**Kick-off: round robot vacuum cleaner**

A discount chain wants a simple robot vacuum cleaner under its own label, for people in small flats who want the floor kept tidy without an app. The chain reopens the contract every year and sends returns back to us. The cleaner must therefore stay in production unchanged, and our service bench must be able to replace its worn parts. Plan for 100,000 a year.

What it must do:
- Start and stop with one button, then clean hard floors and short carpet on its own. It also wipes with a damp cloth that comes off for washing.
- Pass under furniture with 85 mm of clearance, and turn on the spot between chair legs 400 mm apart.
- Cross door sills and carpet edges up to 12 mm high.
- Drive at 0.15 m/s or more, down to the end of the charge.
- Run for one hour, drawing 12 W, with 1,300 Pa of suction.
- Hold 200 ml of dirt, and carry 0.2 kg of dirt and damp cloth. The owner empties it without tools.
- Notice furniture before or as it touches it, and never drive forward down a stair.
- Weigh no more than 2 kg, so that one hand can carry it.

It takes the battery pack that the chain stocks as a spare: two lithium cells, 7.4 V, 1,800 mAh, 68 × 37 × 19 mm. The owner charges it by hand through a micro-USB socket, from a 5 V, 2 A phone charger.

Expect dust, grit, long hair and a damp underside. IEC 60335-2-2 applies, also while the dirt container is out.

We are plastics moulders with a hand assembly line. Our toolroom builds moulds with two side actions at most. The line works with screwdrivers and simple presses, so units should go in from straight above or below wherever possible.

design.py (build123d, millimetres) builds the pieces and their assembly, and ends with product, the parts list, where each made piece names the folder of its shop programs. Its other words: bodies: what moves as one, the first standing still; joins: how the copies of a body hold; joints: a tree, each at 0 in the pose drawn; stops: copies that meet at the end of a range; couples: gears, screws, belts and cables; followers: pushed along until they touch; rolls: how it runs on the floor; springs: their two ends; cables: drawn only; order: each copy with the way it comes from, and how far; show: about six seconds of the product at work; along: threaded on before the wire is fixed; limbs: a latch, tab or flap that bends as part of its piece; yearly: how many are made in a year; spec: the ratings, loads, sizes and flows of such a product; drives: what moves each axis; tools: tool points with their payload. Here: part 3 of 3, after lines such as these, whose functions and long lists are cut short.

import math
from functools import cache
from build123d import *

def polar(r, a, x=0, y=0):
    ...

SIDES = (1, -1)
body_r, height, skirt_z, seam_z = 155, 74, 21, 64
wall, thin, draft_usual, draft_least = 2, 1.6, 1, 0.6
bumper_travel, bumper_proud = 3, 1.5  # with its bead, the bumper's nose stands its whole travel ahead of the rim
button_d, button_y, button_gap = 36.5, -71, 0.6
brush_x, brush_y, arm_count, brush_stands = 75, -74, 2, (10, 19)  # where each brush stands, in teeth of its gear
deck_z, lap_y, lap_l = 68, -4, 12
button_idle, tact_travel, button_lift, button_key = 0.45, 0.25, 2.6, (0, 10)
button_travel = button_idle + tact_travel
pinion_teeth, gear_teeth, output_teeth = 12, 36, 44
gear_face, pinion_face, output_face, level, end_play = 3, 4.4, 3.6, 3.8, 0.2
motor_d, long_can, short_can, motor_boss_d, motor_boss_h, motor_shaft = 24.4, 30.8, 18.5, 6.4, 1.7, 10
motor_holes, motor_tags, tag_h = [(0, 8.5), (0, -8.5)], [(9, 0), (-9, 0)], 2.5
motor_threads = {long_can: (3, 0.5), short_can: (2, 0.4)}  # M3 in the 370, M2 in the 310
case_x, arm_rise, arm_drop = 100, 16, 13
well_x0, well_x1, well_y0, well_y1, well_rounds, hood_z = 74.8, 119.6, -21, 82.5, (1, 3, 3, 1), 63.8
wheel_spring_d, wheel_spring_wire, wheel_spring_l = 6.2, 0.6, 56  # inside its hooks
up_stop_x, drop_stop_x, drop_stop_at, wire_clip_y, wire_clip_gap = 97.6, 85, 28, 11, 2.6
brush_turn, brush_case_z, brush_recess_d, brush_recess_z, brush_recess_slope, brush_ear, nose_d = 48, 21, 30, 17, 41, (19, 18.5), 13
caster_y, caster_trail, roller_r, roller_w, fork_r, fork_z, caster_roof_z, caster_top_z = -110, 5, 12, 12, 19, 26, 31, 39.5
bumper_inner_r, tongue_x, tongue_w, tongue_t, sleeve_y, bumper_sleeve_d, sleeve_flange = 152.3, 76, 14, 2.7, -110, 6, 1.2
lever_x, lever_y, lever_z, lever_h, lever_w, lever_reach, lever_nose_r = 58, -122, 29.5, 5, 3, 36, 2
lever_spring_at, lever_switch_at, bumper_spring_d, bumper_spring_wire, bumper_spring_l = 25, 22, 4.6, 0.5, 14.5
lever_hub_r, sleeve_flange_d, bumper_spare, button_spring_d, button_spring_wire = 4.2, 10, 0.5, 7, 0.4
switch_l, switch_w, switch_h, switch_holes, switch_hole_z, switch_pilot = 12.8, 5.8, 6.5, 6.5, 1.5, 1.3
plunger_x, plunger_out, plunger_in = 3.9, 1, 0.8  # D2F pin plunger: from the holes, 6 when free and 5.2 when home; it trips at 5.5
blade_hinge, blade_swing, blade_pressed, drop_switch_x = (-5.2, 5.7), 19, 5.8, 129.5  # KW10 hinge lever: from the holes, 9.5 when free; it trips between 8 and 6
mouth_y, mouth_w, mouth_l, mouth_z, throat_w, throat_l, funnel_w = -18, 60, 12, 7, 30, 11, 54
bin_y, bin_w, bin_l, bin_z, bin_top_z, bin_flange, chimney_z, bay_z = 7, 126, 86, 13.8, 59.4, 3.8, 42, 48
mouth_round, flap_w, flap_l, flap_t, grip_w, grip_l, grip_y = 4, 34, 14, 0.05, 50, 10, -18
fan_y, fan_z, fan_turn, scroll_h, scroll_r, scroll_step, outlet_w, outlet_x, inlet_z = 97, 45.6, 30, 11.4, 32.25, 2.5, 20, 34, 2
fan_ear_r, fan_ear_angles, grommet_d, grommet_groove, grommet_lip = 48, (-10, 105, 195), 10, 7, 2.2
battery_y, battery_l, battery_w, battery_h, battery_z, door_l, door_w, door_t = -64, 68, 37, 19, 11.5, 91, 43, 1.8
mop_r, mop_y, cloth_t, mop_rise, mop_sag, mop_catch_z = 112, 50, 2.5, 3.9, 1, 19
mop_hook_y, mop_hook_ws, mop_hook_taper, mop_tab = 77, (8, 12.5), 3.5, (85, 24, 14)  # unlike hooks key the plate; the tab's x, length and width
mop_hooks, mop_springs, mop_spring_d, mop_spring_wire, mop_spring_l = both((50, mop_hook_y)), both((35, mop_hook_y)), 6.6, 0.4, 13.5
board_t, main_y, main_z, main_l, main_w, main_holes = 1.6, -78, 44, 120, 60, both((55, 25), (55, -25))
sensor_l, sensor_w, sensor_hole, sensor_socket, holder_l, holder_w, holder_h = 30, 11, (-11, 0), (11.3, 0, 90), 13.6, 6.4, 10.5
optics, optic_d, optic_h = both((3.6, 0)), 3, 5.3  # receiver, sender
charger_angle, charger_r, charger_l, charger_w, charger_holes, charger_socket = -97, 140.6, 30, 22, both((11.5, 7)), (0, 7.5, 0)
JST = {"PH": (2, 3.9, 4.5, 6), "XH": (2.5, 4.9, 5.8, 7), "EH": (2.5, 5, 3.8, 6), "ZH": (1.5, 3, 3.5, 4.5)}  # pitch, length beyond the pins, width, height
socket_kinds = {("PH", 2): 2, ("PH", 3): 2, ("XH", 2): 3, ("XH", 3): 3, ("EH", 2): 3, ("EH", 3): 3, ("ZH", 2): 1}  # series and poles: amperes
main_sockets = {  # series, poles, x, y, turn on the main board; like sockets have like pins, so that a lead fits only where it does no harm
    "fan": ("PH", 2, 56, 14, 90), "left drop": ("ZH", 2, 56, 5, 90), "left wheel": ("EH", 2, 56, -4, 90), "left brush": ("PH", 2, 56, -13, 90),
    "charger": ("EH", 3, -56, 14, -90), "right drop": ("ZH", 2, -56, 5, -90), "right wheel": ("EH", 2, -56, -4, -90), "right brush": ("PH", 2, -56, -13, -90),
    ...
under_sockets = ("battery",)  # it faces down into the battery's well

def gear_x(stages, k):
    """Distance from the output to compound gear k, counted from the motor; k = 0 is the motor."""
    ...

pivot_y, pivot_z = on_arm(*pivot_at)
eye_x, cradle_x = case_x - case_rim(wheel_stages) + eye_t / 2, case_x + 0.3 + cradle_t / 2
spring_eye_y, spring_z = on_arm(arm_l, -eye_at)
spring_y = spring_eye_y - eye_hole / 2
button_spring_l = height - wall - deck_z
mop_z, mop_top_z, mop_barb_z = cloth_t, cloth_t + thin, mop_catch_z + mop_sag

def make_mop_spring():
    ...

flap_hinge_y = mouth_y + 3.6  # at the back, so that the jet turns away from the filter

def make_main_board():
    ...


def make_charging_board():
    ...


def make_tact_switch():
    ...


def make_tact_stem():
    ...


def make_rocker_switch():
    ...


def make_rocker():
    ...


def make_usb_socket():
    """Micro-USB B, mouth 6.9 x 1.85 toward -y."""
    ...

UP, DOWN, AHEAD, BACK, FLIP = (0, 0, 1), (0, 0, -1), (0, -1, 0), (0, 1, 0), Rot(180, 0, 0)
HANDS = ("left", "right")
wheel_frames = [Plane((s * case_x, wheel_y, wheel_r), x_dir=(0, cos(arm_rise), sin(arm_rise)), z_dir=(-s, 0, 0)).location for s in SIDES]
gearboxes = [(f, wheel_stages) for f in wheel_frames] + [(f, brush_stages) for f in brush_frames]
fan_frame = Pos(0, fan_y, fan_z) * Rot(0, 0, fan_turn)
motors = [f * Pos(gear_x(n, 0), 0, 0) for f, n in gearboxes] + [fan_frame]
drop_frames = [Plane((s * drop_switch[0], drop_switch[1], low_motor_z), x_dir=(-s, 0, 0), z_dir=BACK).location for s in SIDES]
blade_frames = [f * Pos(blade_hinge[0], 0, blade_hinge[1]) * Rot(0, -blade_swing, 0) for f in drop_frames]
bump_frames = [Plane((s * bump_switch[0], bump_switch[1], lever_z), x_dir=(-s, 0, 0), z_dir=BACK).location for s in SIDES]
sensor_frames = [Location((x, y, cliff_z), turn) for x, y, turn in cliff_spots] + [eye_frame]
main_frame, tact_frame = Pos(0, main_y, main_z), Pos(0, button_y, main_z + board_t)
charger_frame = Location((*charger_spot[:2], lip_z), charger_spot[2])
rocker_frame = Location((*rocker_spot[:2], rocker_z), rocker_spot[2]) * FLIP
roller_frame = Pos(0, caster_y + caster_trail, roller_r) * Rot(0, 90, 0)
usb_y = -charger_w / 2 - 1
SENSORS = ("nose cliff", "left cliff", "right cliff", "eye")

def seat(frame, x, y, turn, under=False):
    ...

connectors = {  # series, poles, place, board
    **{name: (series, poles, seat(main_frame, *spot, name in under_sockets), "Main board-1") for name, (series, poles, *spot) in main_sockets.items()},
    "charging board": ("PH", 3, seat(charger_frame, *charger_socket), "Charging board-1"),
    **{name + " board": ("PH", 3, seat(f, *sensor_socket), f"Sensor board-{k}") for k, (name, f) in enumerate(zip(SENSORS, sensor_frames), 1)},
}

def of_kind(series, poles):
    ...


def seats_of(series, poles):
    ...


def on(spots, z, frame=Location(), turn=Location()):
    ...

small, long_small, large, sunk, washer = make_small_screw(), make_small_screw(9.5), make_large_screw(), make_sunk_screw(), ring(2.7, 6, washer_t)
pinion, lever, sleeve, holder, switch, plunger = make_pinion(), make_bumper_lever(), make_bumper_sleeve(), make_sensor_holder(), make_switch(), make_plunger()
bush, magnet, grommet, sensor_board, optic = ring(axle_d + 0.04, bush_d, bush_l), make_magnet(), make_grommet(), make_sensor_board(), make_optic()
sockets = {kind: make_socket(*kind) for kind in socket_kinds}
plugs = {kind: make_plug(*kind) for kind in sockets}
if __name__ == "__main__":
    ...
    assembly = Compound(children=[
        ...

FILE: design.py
        *[p * make_mop_spring() for p in on(mop_springs, mop_top_z)],  # Mop spring
        main_frame * make_main_board(),  # Main board-1
        *[p * large for p in on(main_holes, board_t, main_frame)],  # Board screw
        tact_frame * make_tact_switch(),  # Tactile switch-1
        tact_frame * make_tact_stem(),  # Tactile stem-1
        *[f * sensor_board for f in sensor_frames],  # Sensor board

        *[f * Pos(*optics[0]) * optic for f in sensor_frames],  # Phototransistor
        *[f * Pos(*optics[1]) * optic for f in sensor_frames],  # Infrared LED
        *[f * holder for f in sensor_frames],  # Sensor holder
        *[f * Pos(*sensor_hole, board_t) * long_small for f in sensor_frames],  # Sensor screw
        charger_frame * make_charging_board(),  # Charging board-1
        seat(charger_frame, 0, usb_y, 0) * make_usb_socket(),  # USB socket-1
        *[p * small for p in on(charger_holes, board_t, charger_frame)],  # Charger screw
        rocker_frame * make_rocker_switch(),  # Power switch-1
        rocker_frame * make_rocker(),  # Power rocker-1
        *[p * sockets["PH", 2] for p in seats_of("PH", 2)],  # PH2 socket
        *[p * plugs["PH", 2] for p in seats_of("PH", 2)],  # PH2 plug
        *[p * sockets["PH", 3] for p in seats_of("PH", 3)],  # PH3 socket
        *[p * plugs["PH", 3] for p in seats_of("PH", 3)],  # PH3 plug
        *[p * sockets["XH", 2] for p in seats_of("XH", 2)],  # XH2 socket
        *[p * plugs["XH", 2] for p in seats_of("XH", 2)],  # XH2 plug
        *[p * sockets["XH", 3] for p in seats_of("XH", 3)],  # XH3 socket
        *[p * plugs["XH", 3] for p in seats_of("XH", 3)],  # XH3 plug
        *[p * sockets["EH", 2] for p in seats_of("EH", 2)],  # EH2 socket
        *[p * plugs["EH", 2] for p in seats_of("EH", 2)],  # EH2 plug
        *[p * sockets["EH", 3] for p in seats_of("EH", 3)],  # EH3 socket
        *[p * plugs["EH", 3] for p in seats_of("EH", 3)],  # EH3 plug
        *[p * sockets["ZH", 2] for p in seats_of("ZH", 2)],  # ZH2 socket
        *[p * plugs["ZH", 2] for p in seats_of("ZH", 2)],  # ZH2 plug
    ])


# The product


def some(piece, k=0, each=1):
    """The copies of a piece that belong to unit k."""
    return [f"{piece}-{k * each + n + 1}" for n in range(each)]


def one(piece, k=0):
    return f"{piece}-{k + 1}"


def mate(name, half):
    series, poles = connectors[name][:2]
    return one(f"{series}{poles} {half}", of_kind(series, poles).index(name))


def point(frame, x=0, y=0, z=0):
    return [round(v, 3) for v in (frame * Pos(x, y, z)).position]


def way(frame, x=0, y=0, z=1):
    return [round(v, 4) for v in (frame * Pos(x, y, z)).position - frame.position]


def put(copies, side=None, travel=40, **more):
    return {"put": [copies] if isinstance(copies, str) else copies, **({"from": list(side), "travel": travel} if side else {}), **more}


def group(name, *steps):
    return {"group": name, "steps": list(steps)}


def joint(name, kind, parent, where, axis, **more):
    return {"name": name, "type": kind, "on": parent, "moves": name, "at": list(where), "axis": list(axis), **more}


def made(material, finish, *names, **more):
    return {name: {"folder": name.lower().replace(" ", "_"), "material": material, "finish": finish, **more} for name in names}


def bought(what, *names, **more):
    return {name: {"bought": what, **more} for name in names}


def motor(name, can, what, grams):
    d, pitch = motor_threads[can]
    threads = [{"male": False, "d": d, "pitch": pitch, "from": [x, y, 0], "to": [x, y, -3]} for x, y in motor_holes]
    return {**bought(what, name + " motor", finish="zinc steel", material="steel", grams=0.7 * grams, threads=threads),
            **bought(what, name + " rotor", finish="steel", material="steel", grams=0.3 * grams)}


WHITE, DARK, BLACK = "#ece8e3 plastic", "#34353a plastic", "#0c0c0d plastic"
pieces = {
    **made("ABS", WHITE, "Upper shell", "Top panel", "Button", "Bumper"),
    **made("PC", BLACK, "Window"),
    **made("ABS", DARK, "Chassis", "Left wheel case", "Right wheel case", "Wheel cover", "Left hood", "Right hood", "Wheel hub", "Brush case", "Scroll", "Scroll cover",
           "Nozzle", "Battery door", "Mop plate", "Filter tray", "Filter frame", "Bin cover", "Button retainer"),
    **made("ABS", BLACK, "Sensor holder"),
    **made("ABS", "light grey plastic", "Impeller", "Impeller shroud"),
    **made("ABS", "clear", "Bin"),
    **made("acetal (POM)", "white plastic", "Acetal gear", "Brush gear", "Bumper lever", "Bumper sleeve"),
    **made("acetal (POM)", DARK, "Caster fork"),
    **made("PA6", "#e6dcb8 plastic", "Pinion", "Nylon gear", "Wheel gear"),
    **made("PA6", DARK, "Brush cover", "Brush hub", "Caster roller"),
    **made("TPU", "#211e1c rubber", "Tyre", "Brush arms"),
    **made("TPE", "#211e1c rubber", "Scraper"),  # 45 Shore A
    **made("foam", "black rubber", "Fan gasket", "Bin gasket", "Nozzle gasket", "Filter seal"),  # self-adhesive semi-closed-cell EPDM sealing foam: squeezed by 30 %, 10 mm of it pass 2 cm3/s a cm2 at most under 125 Pa
    **made("foam", "black rubber", "Brush seal", "Battery pad"),  # soft polyurethane foam
    **made("PET", "clear", "Flap", flexible=True),
    **made("felt", "#7d93a8 felt", "Mop cloth"),  # non-woven microfibre
    **made("stainless steel 303", "stainless steel", "Axle"),
    **made("cold-heading steel C10C", "zinc steel", "Caster stem"),
    **made("stainless steel 304", "stainless steel", "Wheel spring", "Bumper spring", "Button spring", "Mop spring"),
    **made("FR4", "green", "Main board", "Sensor board", "Charging board"),
    **motor("Wheel", long_can, "DC motor 370, 7.4 V 1.5 W, 7000 rpm, knurled 2 mm shaft", 51),
    **motor("Brush", short_can, "DC motor 310, 7.4 V 0.8 W, 5000 rpm, knurled 2 mm shaft", 28),
    **motor("Fan", long_can, "DC motor 370, 6 V 7.1 W, 14300 rpm, knurled 2 mm shaft", 53),
    **bought("TAPPING 2.9x9.5", "Shell screw", "Hood screw", "Board screw"), **bought("TAPPING 2.9x13", "Sleeve screw"),
    **bought("TAPPING 2.2x6.5", "Button screw", "Lever screw", "Brush drive screw", "Brush screw", "Scroll screw", "Fan screw", "Charger screw"),
    **bought("countersunk tapping screw ISO 7050 ST2.2x6.5 F", "Nozzle screw", "Door screw", finish="zinc steel", material="steel", grams=0.18,
             threads=[{"male": True, "d": 2.2, "pitch": -0.8, "from": [0, 0, -1], "to": [0, 0, -6.5]}]),
    **bought("TAPPING 2.2x9.5", "Case screw", "Sensor screw"), **bought("TAPPING 1.7x10", "Switch screw"),
    **bought("ISO7380 M3x4", "Motor screw"), **bought("ISO7045 M2x4", "Brush motor screw"), **bought("ISO7045 M2x6", "Wheel screw"),  # all with a thread-locking patch
    **bought("ISO7089 M2.5", "Lever washer", "Fan washer"),
    **bought("ISO2338 2x20", "Wheel gear pin"), **bought("ISO2338 2x16", "Brush gear pin"),
    **bought("headed steel axle pin 2x18, knurled under the head", "Roller pin", finish="zinc steel", material="steel", grams=0.49),
    **bought("DIN6799 3.2", "Caster clip"), **bought("MAGNET 6x2", "Magnet"),
    **bought("oil-filled sintered bronze bush 5x8x4", "Bush", finish="bronze", material="bronze", grams=0.8),
    **bought("rubber anti-vibration grommet 4.4x7x10", "Grommet", finish="black rubber", material="rubber", grams=0.4),
    **bought("lithium-ion battery pack 2S 18650, 7.4 V 1800 mAh, with protection and thermistor", "Battery", finish="blue plastic", grams=95),
    **bought("pleated HEPA filter cartridge 90x36x11", "Filter", finish="white paper", material="paper", grams=8),
    **bought("nylon filter mesh 90x36, 0.3 mm openings", "Filter mesh", finish="white fabric", material="fabric", grams=0.3),
    **bought("low-profile hook-and-loop tape 15 mm, a mated pair: self-adhesive hooks, sew-on loops", "Hook-and-loop tape", finish="black fabric", material="fabric", grams=0.6),
    **bought("microswitch D2F-01F, 30 V 0.1 A, 0.74 N", "Microswitch", finish="black plastic", material="plastic", grams=0.5),
    **bought("microswitch D2F-01F, 30 V 0.1 A, 0.74 N", "Switch plunger", finish="red plastic", material="plastic", grams=0.05),
    **bought("hinge-lever microswitch KW10, 30 V 0.1 A, 0.25 N", "Drop switch", finish="black plastic", material="plastic", grams=0.5),
    **bought("hinge-lever microswitch KW10, 30 V 0.1 A, 0.25 N", "Switch blade", finish="stainless steel", material="steel", grams=0.1),
    **bought("tactile switch 6x6x13, 12 V 50 mA", "Tactile switch", "Tactile stem", finish="black plastic", material="plastic", grams=0.2),
    **bought("rocker switch KCD1, 6 A", "Power switch", "Power rocker", finish="black plastic", material="plastic", grams=2),
    **bought("infrared LED TSAL4400, 3 mm, 940 nm, run at 22 mA and 0.03 W", "Infrared LED", finish="#8fa3c8 plastic", material="plastic", grams=0.1),
    **bought("phototransistor SFH 309 FA, 3 mm, with daylight filter", "Phototransistor", finish="#1a2140 plastic", material="plastic", grams=0.1),
    **bought("micro-USB B socket, 5 V 2 A", "USB socket", finish="steel", material="steel", grams=0.3),
    **{f"{series}{poles} {half}": {"bought": f"JST {series} {half}, {poles} poles, {amps} A", "finish": "#f2eedf plastic", "material": "PA6", "grams": 0.2}
       for (series, poles), amps in socket_kinds.items() for half in ("socket", "plug")},
}

eye_copies = ["Sensor board-4", "Infrared LED-4", "Phototransistor-4", "Sensor holder-4", "Sensor screw-4", mate("eye board", "socket"), mate("eye board", "plug")]
bodies = {
    "frame": ["Chassis-1", "Upper shell-1"],
    "bumper": ["Bumper-1", "Window-1", *eye_copies],
    "button": ["Button-1", "Button retainer-1", "Button screw-1"],
    "start switch": ["Tactile stem-1"],
    "power switch": ["Power rocker-1"],
    "caster swivel": ["Caster fork-1", "Caster stem-1", "Caster clip-1", "Roller pin-1"],
    "caster roller": ["Caster roller-1"],
    "fan": ["Fan rotor-1", "Impeller-1", "Impeller shroud-1"],
    "top panel": ["Top panel-1", *some("Magnet", 1, 4)],
    "bin": ["Bin-1", "Flap-1", "Filter tray-1", "Bin cover-1", "Bin gasket-1", "Filter-1", "Filter seal-1", "Filter frame-1", "Filter mesh-1"],
    "mop": ["Mop plate-1", "Mop cloth-1", *some("Hook-and-loop tape", 0, 3)],
}
joints = [
    joint("bumper", "slide", "frame", (0, sleeve_y, skirt_z + 1), BACK, range=[-bumper_spare, bumper_travel]),  # a hit from the side also yaws it by a degree
    joint("button", "slide", "frame", (0, button_y, deck_z), DOWN, range=[0, button_travel]),  # pressed off centre it rocks by up to 3 degrees
    joint("start switch", "slide", "frame", point(tact_frame, z=3), DOWN, range=[0, tact_travel]),
    joint("power switch", "hinge", "frame", point(rocker_frame, z=-1), way(rocker_frame, 0, -1, 0), range=[0, 20], holds_by=["Power switch-1", "Power rocker-1"]),
    joint("caster swivel", "hinge", "frame", (0, caster_y, caster_roof_z + 5), UP),
    joint("caster roller", "hinge", "caster swivel", point(roller_frame), (1, 0, 0)),
    joint("fan", "hinge", "frame", point(fan_frame), UP),
    joint("top panel", "slide", "frame", (0, 0, deck_z), UP, range=[0, 130], loose=True),  # four pairs of magnets keep it down, and it the bin
    joint("bin", "slide", "frame", (0, bin_y, bin_z), UP, range=[0, 70], loose=True, after={"top panel": 130}),
    joint("mop", "slide", "frame", (0, mop_hook_y, mop_catch_z - 5), UP, range=[-mop_sag, mop_rise], lifted=True, holds_by="load"),  # the floor bears it against its springs
]
joins = [
    ["Window-1", "Bumper-1", "glue"], ["Power switch-1", "Chassis-1", "snap"],
    *[[one("Magnet", k), "Top panel-1" if k > 3 else "Upper shell-1", "glue"] for k in range(8)],
    ["Caster stem-1", "Caster fork-1", "press"], ["Roller pin-1", "Caster fork-1", "press"], ["Caster clip-1", "Caster stem-1", "snap"],
    ["Impeller-1", "Fan rotor-1", "press"], ["Impeller shroud-1", "Impeller-1", "weld"], ["Fan gasket-1", "Scroll cover-1", "glue"],
    ["Flap-1", "Bin-1", "glue"], ["Bin cover-1", "Filter tray-1", "weld"], ["Bin gasket-1", "Filter tray-1", "glue"], ["Battery pad-1", "Chassis-1", "glue"],
    ["Filter seal-1", "Filter-1", "glue"], ["Filter seal-1", "Filter tray-1", "press"], ["Filter mesh-1", "Filter frame-1", "glue"],
    ["Filter tray-1", "Bin-1", "snap"], ["Nozzle gasket-1", "Chassis-1", "glue"],
    *[[tape, other, how] for tape in some("Hook-and-loop tape", 0, 3) for other, how in (("Mop plate-1", "glue"), ("Mop cloth-1", "sew"))],  # the halves of a tape part for washing
    ["Tactile switch-1", "Main board-1", "solder"], ["USB socket-1", "Charging board-1", "solder"],
    *[[one(optic, k), one("Sensor board", k), "solder"] for k in range(4) for optic in ("Infrared LED", "Phototransistor")],
    *[[mate(name, "socket"), c[3], "solder"] for name, c in connectors.items()],
    *[[mate(name, "plug"), mate(name, "socket"), "press"] for name in connectors],  # kept by their contacts and a friction latch
]
stops = [
    {"joint": "bumper", "at": -bumper_spare, "between": ["Bumper-1", "Bumper sleeve-1"]}, {"joint": "bumper", "at": bumper_travel, "between": ["Bumper-1", "Bumper sleeve-1"]},
    {"joint": "button", "at": 0, "between": ["Button retainer-1", "Upper shell-1"]}, {"joint": "button", "at": button_travel, "between": ["Button screw-1", "Tactile stem-1"]},
    {"joint": "mop", "at": -mop_sag, "between": ["left mop hook", "Chassis-1"]}, {"joint": "mop", "at": mop_rise, "between": ["Mop plate-1", "Chassis-1"]},
]
followers = [{"joint": "start switch", "between": ["Tactile stem-1", "Button screw-1"], "toward": -1}]
springs = [{"copy": "Button spring-1", "from": ["frame", [0, button_y, deck_z]], "to": ["button", [0, button_y, deck_z + button_spring_l]]},
           *[{"copy": one("Mop spring", k), "from": ["mop", [*spot, mop_top_z]], "to": ["frame", [*spot, mop_top_z + mop_spring_l]]} for k, spot in enumerate(mop_springs)]]
drives = [{"joint": "fan", "by": ["Fan motor-1", "Fan rotor-1"], "rated": 0.0031, "peak": 0.004, "speed": 14300 * 6}]  # the peaks of fan and wheels are what their current limits give
limbs = [{"name": "flap", "of": "Flap-1", "box": [[-flap_w, -flap_l, -1], [flap_w, flap_hinge_y - mouth_y, 1]], "at": [0, flap_hinge_y, chimney_z + flap_t], "axis": [-1, 0, 0], "range": [0, 60]},
         *[{"name": f"{hand} mop hook", "of": "Mop plate-1", "box": [[x - 4, y - w, mop_top_z + 1], [x + 4, y + w, mop_barb_z + 5]], "at": [x + s, y, mop_top_z + 1], "axis": [0, -s, 0], "range": [0, 3.5]}
           for s, hand, (x, y), w in zip(SIDES, HANDS, mop_hooks, mop_hook_ws)]]
couples, units = [], []


def gear_train(name, parent, k, unit, case, screws, gears, output, pins, axis):
    """Bodies, hinges and meshes of gearbox k, from its output back to its motor; gives the steps that mount the motor."""
    frame, stages = gearboxes[k]
    rotor, pinion, inward = one(unit + " rotor", k % 2), one("Pinion", k), way(frame)
    driver, meshed, teeth = name, output, output_teeth
    for n in range(stages, -1, -1):
        body, wheel = (f"{name} gear {n}", gears[n - 1]) if n else (f"{name} rotor", pinion)
        bodies[body] = [wheel] if n else [rotor, pinion]
        joints.append(joint(body, "hinge", parent, point(frame, gear_x(stages, n), 0, level * n + 2), axis))
        couples.append({"follows": body, "drive": driver, "ratio": -teeth / pinion_teeth, "between": [wheel, meshed]})
        driver, meshed, teeth = body, wheel, gear_teeth
    joins.append([pinion, rotor, "press"])
    return [put(case), put([one(unit + " motor", k % 2), rotor], way(frame, z=-1), 45), put(screws, inward, 25), put(pinion, inward, 25), put(pins, inward, 25)]


for k, (s, hand) in enumerate(zip(SIDES, HANDS)):
    arm, wheel, brush, lever, hood = f"{hand} suspension", f"{hand} wheel", f"{hand} brush", f"{hand} lever", f"{hand.title()} hood-1"
    inward, outward, case, (outer_bush, inner_bush) = (-s, 0, 0), (s, 0, 0), f"{hand.title()} wheel case-1", some("Bush", k, 2)
    # Wheel module
    gears = [one("Acetal gear", 2 * k), one("Nylon gear", k), one("Acetal gear", 2 * k + 1)]
    bodies[arm] = [case, one("Wheel cover", k), one("Wheel motor", k), outer_bush, inner_bush, *some("Motor screw", k, 2), *some("Wheel gear pin", k, 3), *some("Case screw", k, 3)]
    bodies[wheel] = [one(piece, k) for piece in ("Axle", "Wheel gear", "Wheel hub", "Tyre", "Wheel screw")]
    joints += [joint(arm, "hinge", "frame", (s * case_x, pivot_y, pivot_z), (1, 0, 0), range=[0, arm_drop], lifted=True), joint(wheel, "hinge", arm, point(wheel_frames[k], z=2), (1, 0, 0))]
    joins += [[outer_bush, case, "press"], [inner_bush, one("Wheel cover", k), "press"], *[[one(piece, k), one("Axle", k), "press"] for piece in ("Wheel gear", "Wheel hub")],
              [one("Tyre", k), one("Wheel hub", k), "overmould"]]
    stops += [{"joint": arm, "at": 0, "between": [case, hood]}, {"joint": arm, "at": arm_drop, "between": [case, "Chassis-1"]}]
    springs.append({"copy": one("Wheel spring", k), "from": [arm, [s * eye_x, spring_y, spring_z]], "to": ["frame", [s * eye_x, spring_y - wheel_spring_l, spring_z]]})
    drives.append({"joint": wheel, "by": [one("Wheel motor", k), one("Wheel rotor", k)], "rated": 0.08, "peak": 0.25, "speed": 59 * 6})
    units += [
        group(wheel, put(one("Wheel hub", k)), put(one("Tyre", k), in_place="poured")),  # moulded over the hub
        group(f"{hand} cover", put(one("Wheel cover", k)), put(inner_bush, outward, 20)),
        group(f"{hand} module", *gear_train(wheel, arm, k, "Wheel", case, some("Motor screw", k, 2), gears, one("Wheel gear", k), some("Wheel gear pin", k, 3), (1, 0, 0)), put(outer_bush, inward, 25),
              put(one("Axle", k), inward), *[put(gear, inward, 25) for gear in [*gears, one("Wheel gear", k)]], put(f"@{hand} cover", inward, 20),
              put(some("Case screw", k, 3), inward, 20), put("@" + wheel, outward), put(one("Wheel screw", k), outward, 20)),
    ]
    # Side brush
    gears = [one("Acetal gear", 4 + k), one("Nylon gear", 2 + k)]
    bodies[brush] = [one(piece, k) for piece in ("Brush gear", "Brush hub", "Brush arms", "Brush screw")]
    joints.append(joint(brush, "hinge", "frame", (s * brush_x, brush_y, brush_case_z), (0, 0, -s)))
    joins += [[one("Brush arms", k), one("Brush hub", k), "overmould"], [one("Brush seal", k), one("Brush cover", k), "glue"]]
    drives.append({"joint": brush, "by": [one("Brush motor", k), one("Brush rotor", k)], "rated": 0.02, "peak": 0.07, "speed": 150 * 6})
    units += [
        group(brush, put(one("Brush hub", k)), put(one("Brush arms", k), in_place="poured")),  # moulded over the hub
        group(f"{hand} brush drive", *gear_train(brush, "frame", k + 2, "Brush", one("Brush case", k), some("Brush motor screw", k, 2), gears, one("Brush gear", k), some("Brush gear pin", k, 3), (0, 0, -s)),
              *[put(part, DOWN, 30) for part in [*gears, one("Brush gear", k), one("Brush cover", k), some("Case screw", k + 2, 3), one("Brush seal", k)]]),
    ]
    # The lever rests on its bump switch, pressed home, until the bumper lifts it off; the motor's can trips the drop switch in the last third of the wheel's drop
    bodies.update({lever: [one("Bumper lever", k)], f"{hand} drop switch": [one("Switch blade", k)], f"{hand} bump switch": [one("Switch plunger", k)]})
    joints += [joint(lever, "hinge", "frame", (s * lever_x, lever_y, lever_z), (0, 0, -s), range=[0, 4.6]),
               joint(f"{hand} drop switch", "hinge", "frame", point(blade_frames[k]), way(blade_frames[k], 0, 1, 0), range=[0, blade_swing + 1]),
               joint(f"{hand} bump switch", "slide", "frame", point(bump_frames[k], plunger_x, 0, switch_h), BACK, range=[0, plunger_in])]
    followers += [{"joint": lever, "between": [one("Bumper lever", k), "Bumper-1"], "toward": -1},
                  {"joint": f"{hand} drop switch", "between": [one("Switch blade", k), one("Wheel motor", k)], "toward": -1},
                  {"joint": f"{hand} bump switch", "between": [one("Switch plunger", k), one("Bumper lever", k)], "toward": 1}]
    x, y = s * (lever_x - lever_spring_at), lever_y + lever_w / 2
    springs.append({"copy": one("Bumper spring", k), "from": [lever, [x, y, lever_z]], "to": ["frame", [x, y + bumper_spring_l, lever_z]]})

# The cliff sensors take their leads on the bench, with the board backed under its socket: in the chassis that end overhangs
cliff_plugs = [mate(name + " board", "plug") for name in SENSORS[:3]]
for k, (name, frame) in enumerate(zip(SENSORS, sensor_frames)):
    units.append(group(name, put(one("Sensor board", k)), put([one("Infrared LED", k), one("Phototransistor", k)], way(frame, z=-1), 15), put(mate(name + " board", "socket"), way(frame), 15),
                       *[put(plug, way(frame), 15) for plug in cliff_plugs[k : k + 1]], put(one("Sensor holder", k), way(frame, z=-1), 15)))

order = [
    *units,
    group("impeller", put("Impeller-1"), put("Impeller shroud-1", UP, 15)),
    group("fan", put("Scroll-1"), *[put(one("Grommet", k), way(fan_frame, *polar(1, a), 0), 15) for k, a in enumerate(fan_ear_angles)], put(["Fan motor-1", "Fan rotor-1"], DOWN, 20),
          put(some("Motor screw", 2, 2), UP, 20), put("@impeller", UP, 20), put("Scroll cover-1", UP, 15), put(some("Scroll screw", 0, 3), UP, 15), put("Fan gasket-1", UP, 15)),
    group("caster", put("Caster fork-1"), put("Caster stem-1", DOWN, 40), put("Caster roller-1", DOWN, 25), put("Roller pin-1", (1, 0, 0), 30)),
    group("nozzle", put("Nozzle-1"), put("Scraper-1", UP, 20)),
    group("main board", put("Main board-1"), put([mate(name, "socket") for name in main_sockets if name not in under_sockets], UP, 15), put(mate("battery", "socket"), DOWN, 15),
          put(["Tactile switch-1", "Tactile stem-1"], UP, 15)),
    group("charger", put("Charging board-1"), put(["USB socket-1", mate("charging board", "socket")], UP, 15)),
    group("shell", put("Upper shell-1"), put(some("Magnet", 0, 4), UP, 15), put("Button spring-1", UP, 15), put("Button-1", UP, 20), put("Button retainer-1", DOWN, 45), put("Button screw-1", DOWN, 45)),
    group("filter", put("Filter-1"), put("Filter seal-1", UP, 15)),
    group("bin lid", put("Filter tray-1"), put("Bin cover-1", UP, 15), put("Bin gasket-1", DOWN, 20), put("@filter", DOWN, 20)),
    group("filter frame", put("Filter frame-1"), put("Filter mesh-1", DOWN, 10)),
    group("bin", put("Bin-1"), put("Flap-1", UP, 25), put("@filter frame", UP, 20), put("@bin lid", UP, 20)),
    group("top panel", put("Top panel-1"), put(some("Magnet", 1, 4), DOWN, 15)),
    group("mop", put("Mop plate-1"), put(some("Hook-and-loop tape", 0, 3), DOWN, 10), put("Mop cloth-1", DOWN, 10), put(some("Mop spring", 0, 2), UP, 20)),
    put("Chassis-1"),
    put("@nozzle", DOWN, 20), put(some("Nozzle screw", 0, 3), DOWN, 20), put("Nozzle gasket-1", UP, 50),
    put("@caster", DOWN), put("Caster clip-1", (-1, 0, 0), 12), put(["Power switch-1", "Power rocker-1"], DOWN),
    *[put("@" + name, UP) for name in SENSORS[:3]], put(some("Sensor screw", 0, 3), UP), put("@charger", UP), put(some("Charger screw", 0, 2), UP),
    *[put([one(switch, k), one(moving, k)], UP) for switch, moving in (("Microswitch", "Switch plunger"), ("Drop switch", "Switch blade")) for k in range(2)], put(some("Switch screw", 0, 4), UP),
    *[put(unit, UP, 65) for hand in HANDS for unit in (f"@{hand} module", f"{hand.title()} hood-1", f"@{hand} brush drive")],
    put(some("Hood screw", 0, 6), UP), put(some("Wheel spring", 0, 2), UP, 15), put(some("Brush drive screw", 0, 4), UP, 50),
    put("@fan", UP, 60), put(some("Fan washer", 0, 3), UP, 25), put(some("Fan screw", 0, 3), UP, 25),
    *[put(some(piece, 0, 2), UP) for piece in ("Bumper lever", "Lever washer", "Lever screw", "Bumper spring")],
    put("@main board", UP), put(some("Board screw", 0, 4), UP), put([mate(name, "plug") for name in [*main_sockets, "charging board"] if name not in under_sockets], UP),
    put("@shell", UP, 60), put(some("Shell screw", 0, 6), DOWN, 55),
    group("bumper", put("Bumper-1"), put("Window-1", BACK, 30), put("@eye", BACK, 30), put("Sensor screw-4", BACK, 30),
          put(mate("eye board", "plug"), BACK, 30)),  # plugged with the bumper held before the robot, out of whose front the eye's lead hangs
    put("@bumper", AHEAD, 160), put(some("Bumper sleeve", 0, 2), DOWN, 25), put(some("Sleeve screw", 0, 2), DOWN, 30),
    put("Battery pad-1", DOWN), put(mate("battery", "plug"), DOWN), put("Battery-1", DOWN), put("Battery door-1", DOWN, 20), put(some("Door screw", 0, 2), DOWN, 20),
    *[put(f"@{hand} brush", DOWN, 20) for hand in HANDS], put(some("Brush screw", 0, 2), DOWN, 20),
    put("@mop", DOWN, 25), put("@bin", UP, 70), put("@top panel", UP, 20),
]


def poles_of(name, body="frame"):
    """Where the wires enter a plug."""
    series, poles, place, _ = connectors[name]
    pitch, h = JST[series][0], JST[series][3] + 2
    return [[body, point(place, (n - (poles - 1) / 2) * pitch, 0, h), way(place, z=-1)] for n in range(poles)]


def lead(name, colours, route, ends, s=1, d=1.2):
    """One wire for each pole of a plug on the main board, side by side along the route (x, y, z, direction), mirrored by s."""
    wires = []
    for n, (colour, start, end) in enumerate(zip(colours, poles_of(name), ends)):
        aside, through = (n - (len(colours) - 1) / 2) * (d + 0.2), []
        for x, y, z, (u, v, w) in route:
            across = Vector(-v, s * u, 0).normalized() * aside
            through.append(["frame", [round(s * x + across.X, 2), round(y + across.Y, 2), z], [s * u, v, w]])
        wires.append({"d": d, "finish": colour + " rubber", "through": [[*start[:2], [-v for v in start[2]]], *through, end]})
    return wires


def tags(k, can, body, heading):
    return [[body, point(motors[k], x, y, -can - tag_h - 0.2), list(heading)] for x, y in motor_tags]


def switch_tags(frame, actuator_x, heading):
    """The common tag, at the end where the plunger or the lever's hinge is, and the middle one, which is closed to it while the switch is pressed."""
    return [["frame", list(Vector(point(frame, x, 0, -2.6)) - 0.95 * Vector(heading)), list(heading)] for x in (math.copysign(5.08, actuator_x), 0)]


# Supply: USB 5 V 2 A feeds the charging board, which lights its lamp and charges the pack with 0.75 A up to 8.4 V by the charger lead (plus, thermistor, minus).
# Pack rail 7.4 V, 1.6 A running and 3 A with every motor jammed: battery lead (plus, thermistor, minus), resettable fuse, rocker lead. The rocker cuts every drive.
# 3.3 V 0.25 A from the regulator on the switched rail: controller, buzzer and the infrared LEDs. Stopped by its button or a low pack, the robot sleeps on 50 uA.
# Wheel motors: the two bridges of a DRV8848, held at 6.4 V by pulses, 0.2 A running and limited to 0.47 A, by the wheel leads.
# Fan motor: a low-side transistor with a flywheel diode, 1.2 A running, by the fan lead; its pulses give it 6 V from a full pack down to an empty one, and are shortened further whenever its shunt reads over 1.6 A, as at the start.
# Brush motors: one low-side transistor with a flywheel diode, 0.1 A each running and 0.35 A jammed, by the brush leads; the right one is wired the other way round, so that both sweep inward.
# The controller reads a shunt in each of these four returns, and stops all drives after two seconds of a jam.
# It backs only straight, and for at most half the time that it has just driven straight forward.
# Cliff sensors and eye (pulsed 3.3 V, signal, ground): analogue inputs, read with the LED on and off; only the difference counts, so that a dazzled or unplugged sensor reads as a cliff.
# Bump and drop switches, start and stop button: inputs that close to ground.
POWER, SIGNAL, CONTACT = ("red", "black"), ("red", "yellow", "black"), ("blue", "blue")
cables = [
    *lead("fan", POWER, [(62, -62, 59.5, (1, 0.5, 0)), (68.5, -54, 50, (0.1, 0.5, -1)), (69.3, -38, 38, BACK), (69.3, 46, 34, BACK), (56, 70, 33, (-1, 1, -0.1)), (28, 96, 14.5, (-1, 0.2, -0.3))],
          [["frame", point(fan_frame, x, y, -long_can - tag_h + 0.4), [-1, 0, 0]] for x, y in motor_tags]),
    *lead("charger", SIGNAL, [(62, -64, 59.5, (1, 0, 0)), (84, -66, 46, (1, 0, -0.3)), (108, -64, 44, (1, 0.3, 0)), (125.5, -33, 44, (0.1, 1, 0)), (137, -10, 44, (0.2, 1, 0)), (135, 8, 42, (-0.2, 1, -0.1))],
          poles_of("charging board"), -1),
    *lead("rocker", ("red", "red"), [(50, -53, 61, (1, 0, 0)), (65, -51, 54, (0.6, 0.3, -1)), (69.3, -36, 38, BACK), (69.3, 50, 40, (0, 1, 0.1)), (69.3, 82, 46, (0, 1, 0.1)), (76, 98, 47, (0.6, 1, -0.2))],
          [["frame", point(rocker_frame, x, 0, -17), list(DOWN)] for x in (3.5, -3.5)], -1, 1.5),
    *lead("battery", SIGNAL, [(12, -73.5, 32, BACK), (19, -62, 35, (1, 0, 0)), (27, -70, 36.5, AHEAD)], [["frame", [27 + x, -77, battery_z + battery_h], list(DOWN)] for x in (1.7, 0, -1.7)], 1, 1.5),
    *lead("nose cliff", SIGNAL, [(7, -109, 58.5, AHEAD), (9, -117, 51, (0, -0.6, -1)), (11.3, -131, 43.5, AHEAD)], poles_of("nose cliff board")),
    *lead("eye", SIGNAL, [(-11, -109, 59.5, (-0.3, -1, 0.3)), (-24, -116, 61.2, (-1, 0, 0)), (-62, -115, 61.2, (-1, 0.1, 0)), (-92, -100, 59, (-1, 0.1, -0.2)), (-98, -106, 55, AHEAD),
                          (-88, -113, 54, (1, -0.5, 0)), (-60, -127, 54, (1, -0.2, 0)), (-24, -125, 53, (1, 0.1, -0.1))], poles_of("eye board", "bumper")),  # 200 long, to plug it with the bumper off
]
for k, (s, hand) in enumerate(zip(SIDES, HANDS)):
    cables += [
        *lead(f"{hand} wheel", POWER, [(62, -82, 59, (1, 0, 0)), (100, -73, 52, (1, 0.4, 0)), (122, -50, 50, (0.35, 1, 0)), (125.5, -30, 52, BACK),
                                       *[(well_x1 + thin + wire_clip_gap / 2, wire_clip_y + y, 48.5, BACK) for y in (-4, 4)], (139, 38, 50, (0.2, 1, 0))],
              tags(k, long_can, f"{hand} suspension", (-0.3 * s, 1, 0)), s),
        *lead(f"{hand} brush", POWER, [(62, -91, 59, (1, 0, 0)), (85, -72, 62.5, (0.6, 0.8, 0))], tags(k + 2, short_can, "frame", (0.6 * s, 0.8, -0.3))[::s], s),
        *lead(f"{hand} drop", CONTACT, [(62, -72, 59, (1, 0.1, 0)), (100, -67, 56, (1, 0.4, 0)), (119, -50, 56, (0.45, 1, 0)), (125.5, -28, 56, BACK), (127, -8, 53.5, (0, 1, -0.2)),
                                        (128, 10, 45, (0, 1, -0.5)), (130, 24, 41, (0.2, 1, 0))], switch_tags(drop_frames[k], blade_hinge[0], BACK)[::s], s, 1),
        *lead(f"{hand} bump", CONTACT, [(35, -109, 58.5, (0.4, -1, 0)), (40, -130, 45, (0, -0.6, -1))], switch_tags(bump_frames[k], plunger_x, DOWN), s, 1),
        *lead(f"{hand} cliff", SIGNAL, [(47, -109, 58.5, (0.8, -1, 0)), (70, -111, 50, (1, 0.2, -0.3)), (92, -87, 43, (0.7, 1, 0)), (110, -71, 41, (1, 0.8, 0)), (124, -56, 43.5, (1, 1, 0))],
              poles_of(f"{hand} cliff board"), s),
    ]

product = {
    "name": "Round robot vacuum cleaner",
    "yearly": 100000,
    "pieces": pieces,
    "bodies": bodies,
    "joins": joins,
    "joints": joints,
    "stops": stops,
    "couples": couples,
    "followers": followers,
    "springs": springs,
    "drives": drives,
    "limbs": limbs,
    "rolls": {"along": list(AHEAD), "wheels": [["left wheel", "Tyre-1"], ["right wheel", "Tyre-2"], ["caster roller", "Caster roller-1"]]},
    "tools": [{"on": "Bin-1", "at": [0, bin_y, bin_z + 15], "payload_kg": 0.2}],
    "cables": cables,
    "order": order,
    "show": [
        {"move": {"button": button_travel}, "seconds": 0.3},
        {"move": {"button": 0}, "seconds": 0.3},
        {"move": {"roll": 400, "left brush": 1620, "right brush": 1620, "fan": 7200, "flap": 60}, "seconds": 1.8, "steady": True},
        {"move": {"bumper": bumper_travel, "left brush": 1800, "right brush": 1800, "fan": 8000}, "seconds": 0.2, "steady": True},
        {"move": {"roll": 200, "bumper": 0, "caster swivel": 180, "left brush": 2700, "right brush": 2700, "fan": 12000}, "seconds": 1, "steady": True},
        {"move": {"top panel": 130, "flap": 0}, "seconds": 0.8},
        {"move": {"bin": 70}, "seconds": 0.6},
        {"move": {"bin": 0}, "seconds": 0.5},
        {"move": {"top panel": 0}, "seconds": 0.6},
    ],
    "spec": {
        "size": [None, None, height],
        "grams": 1500,
        "volts": 7.4, "watts": 12, "run_hours": 1,
        "flows": [{"of": "air", "bar": 0.013, "in": [0, mouth_y, mouth_z + 1], "out": point(fan_frame, outlet_x - 2, outlet_w / 2 - scroll_r - 3.5 * scroll_step, scroll_h / 2), "open": {"flap": 60}, "bore": 4}],  # suction, not pressure; the bore is that of the blade channels
    },
}
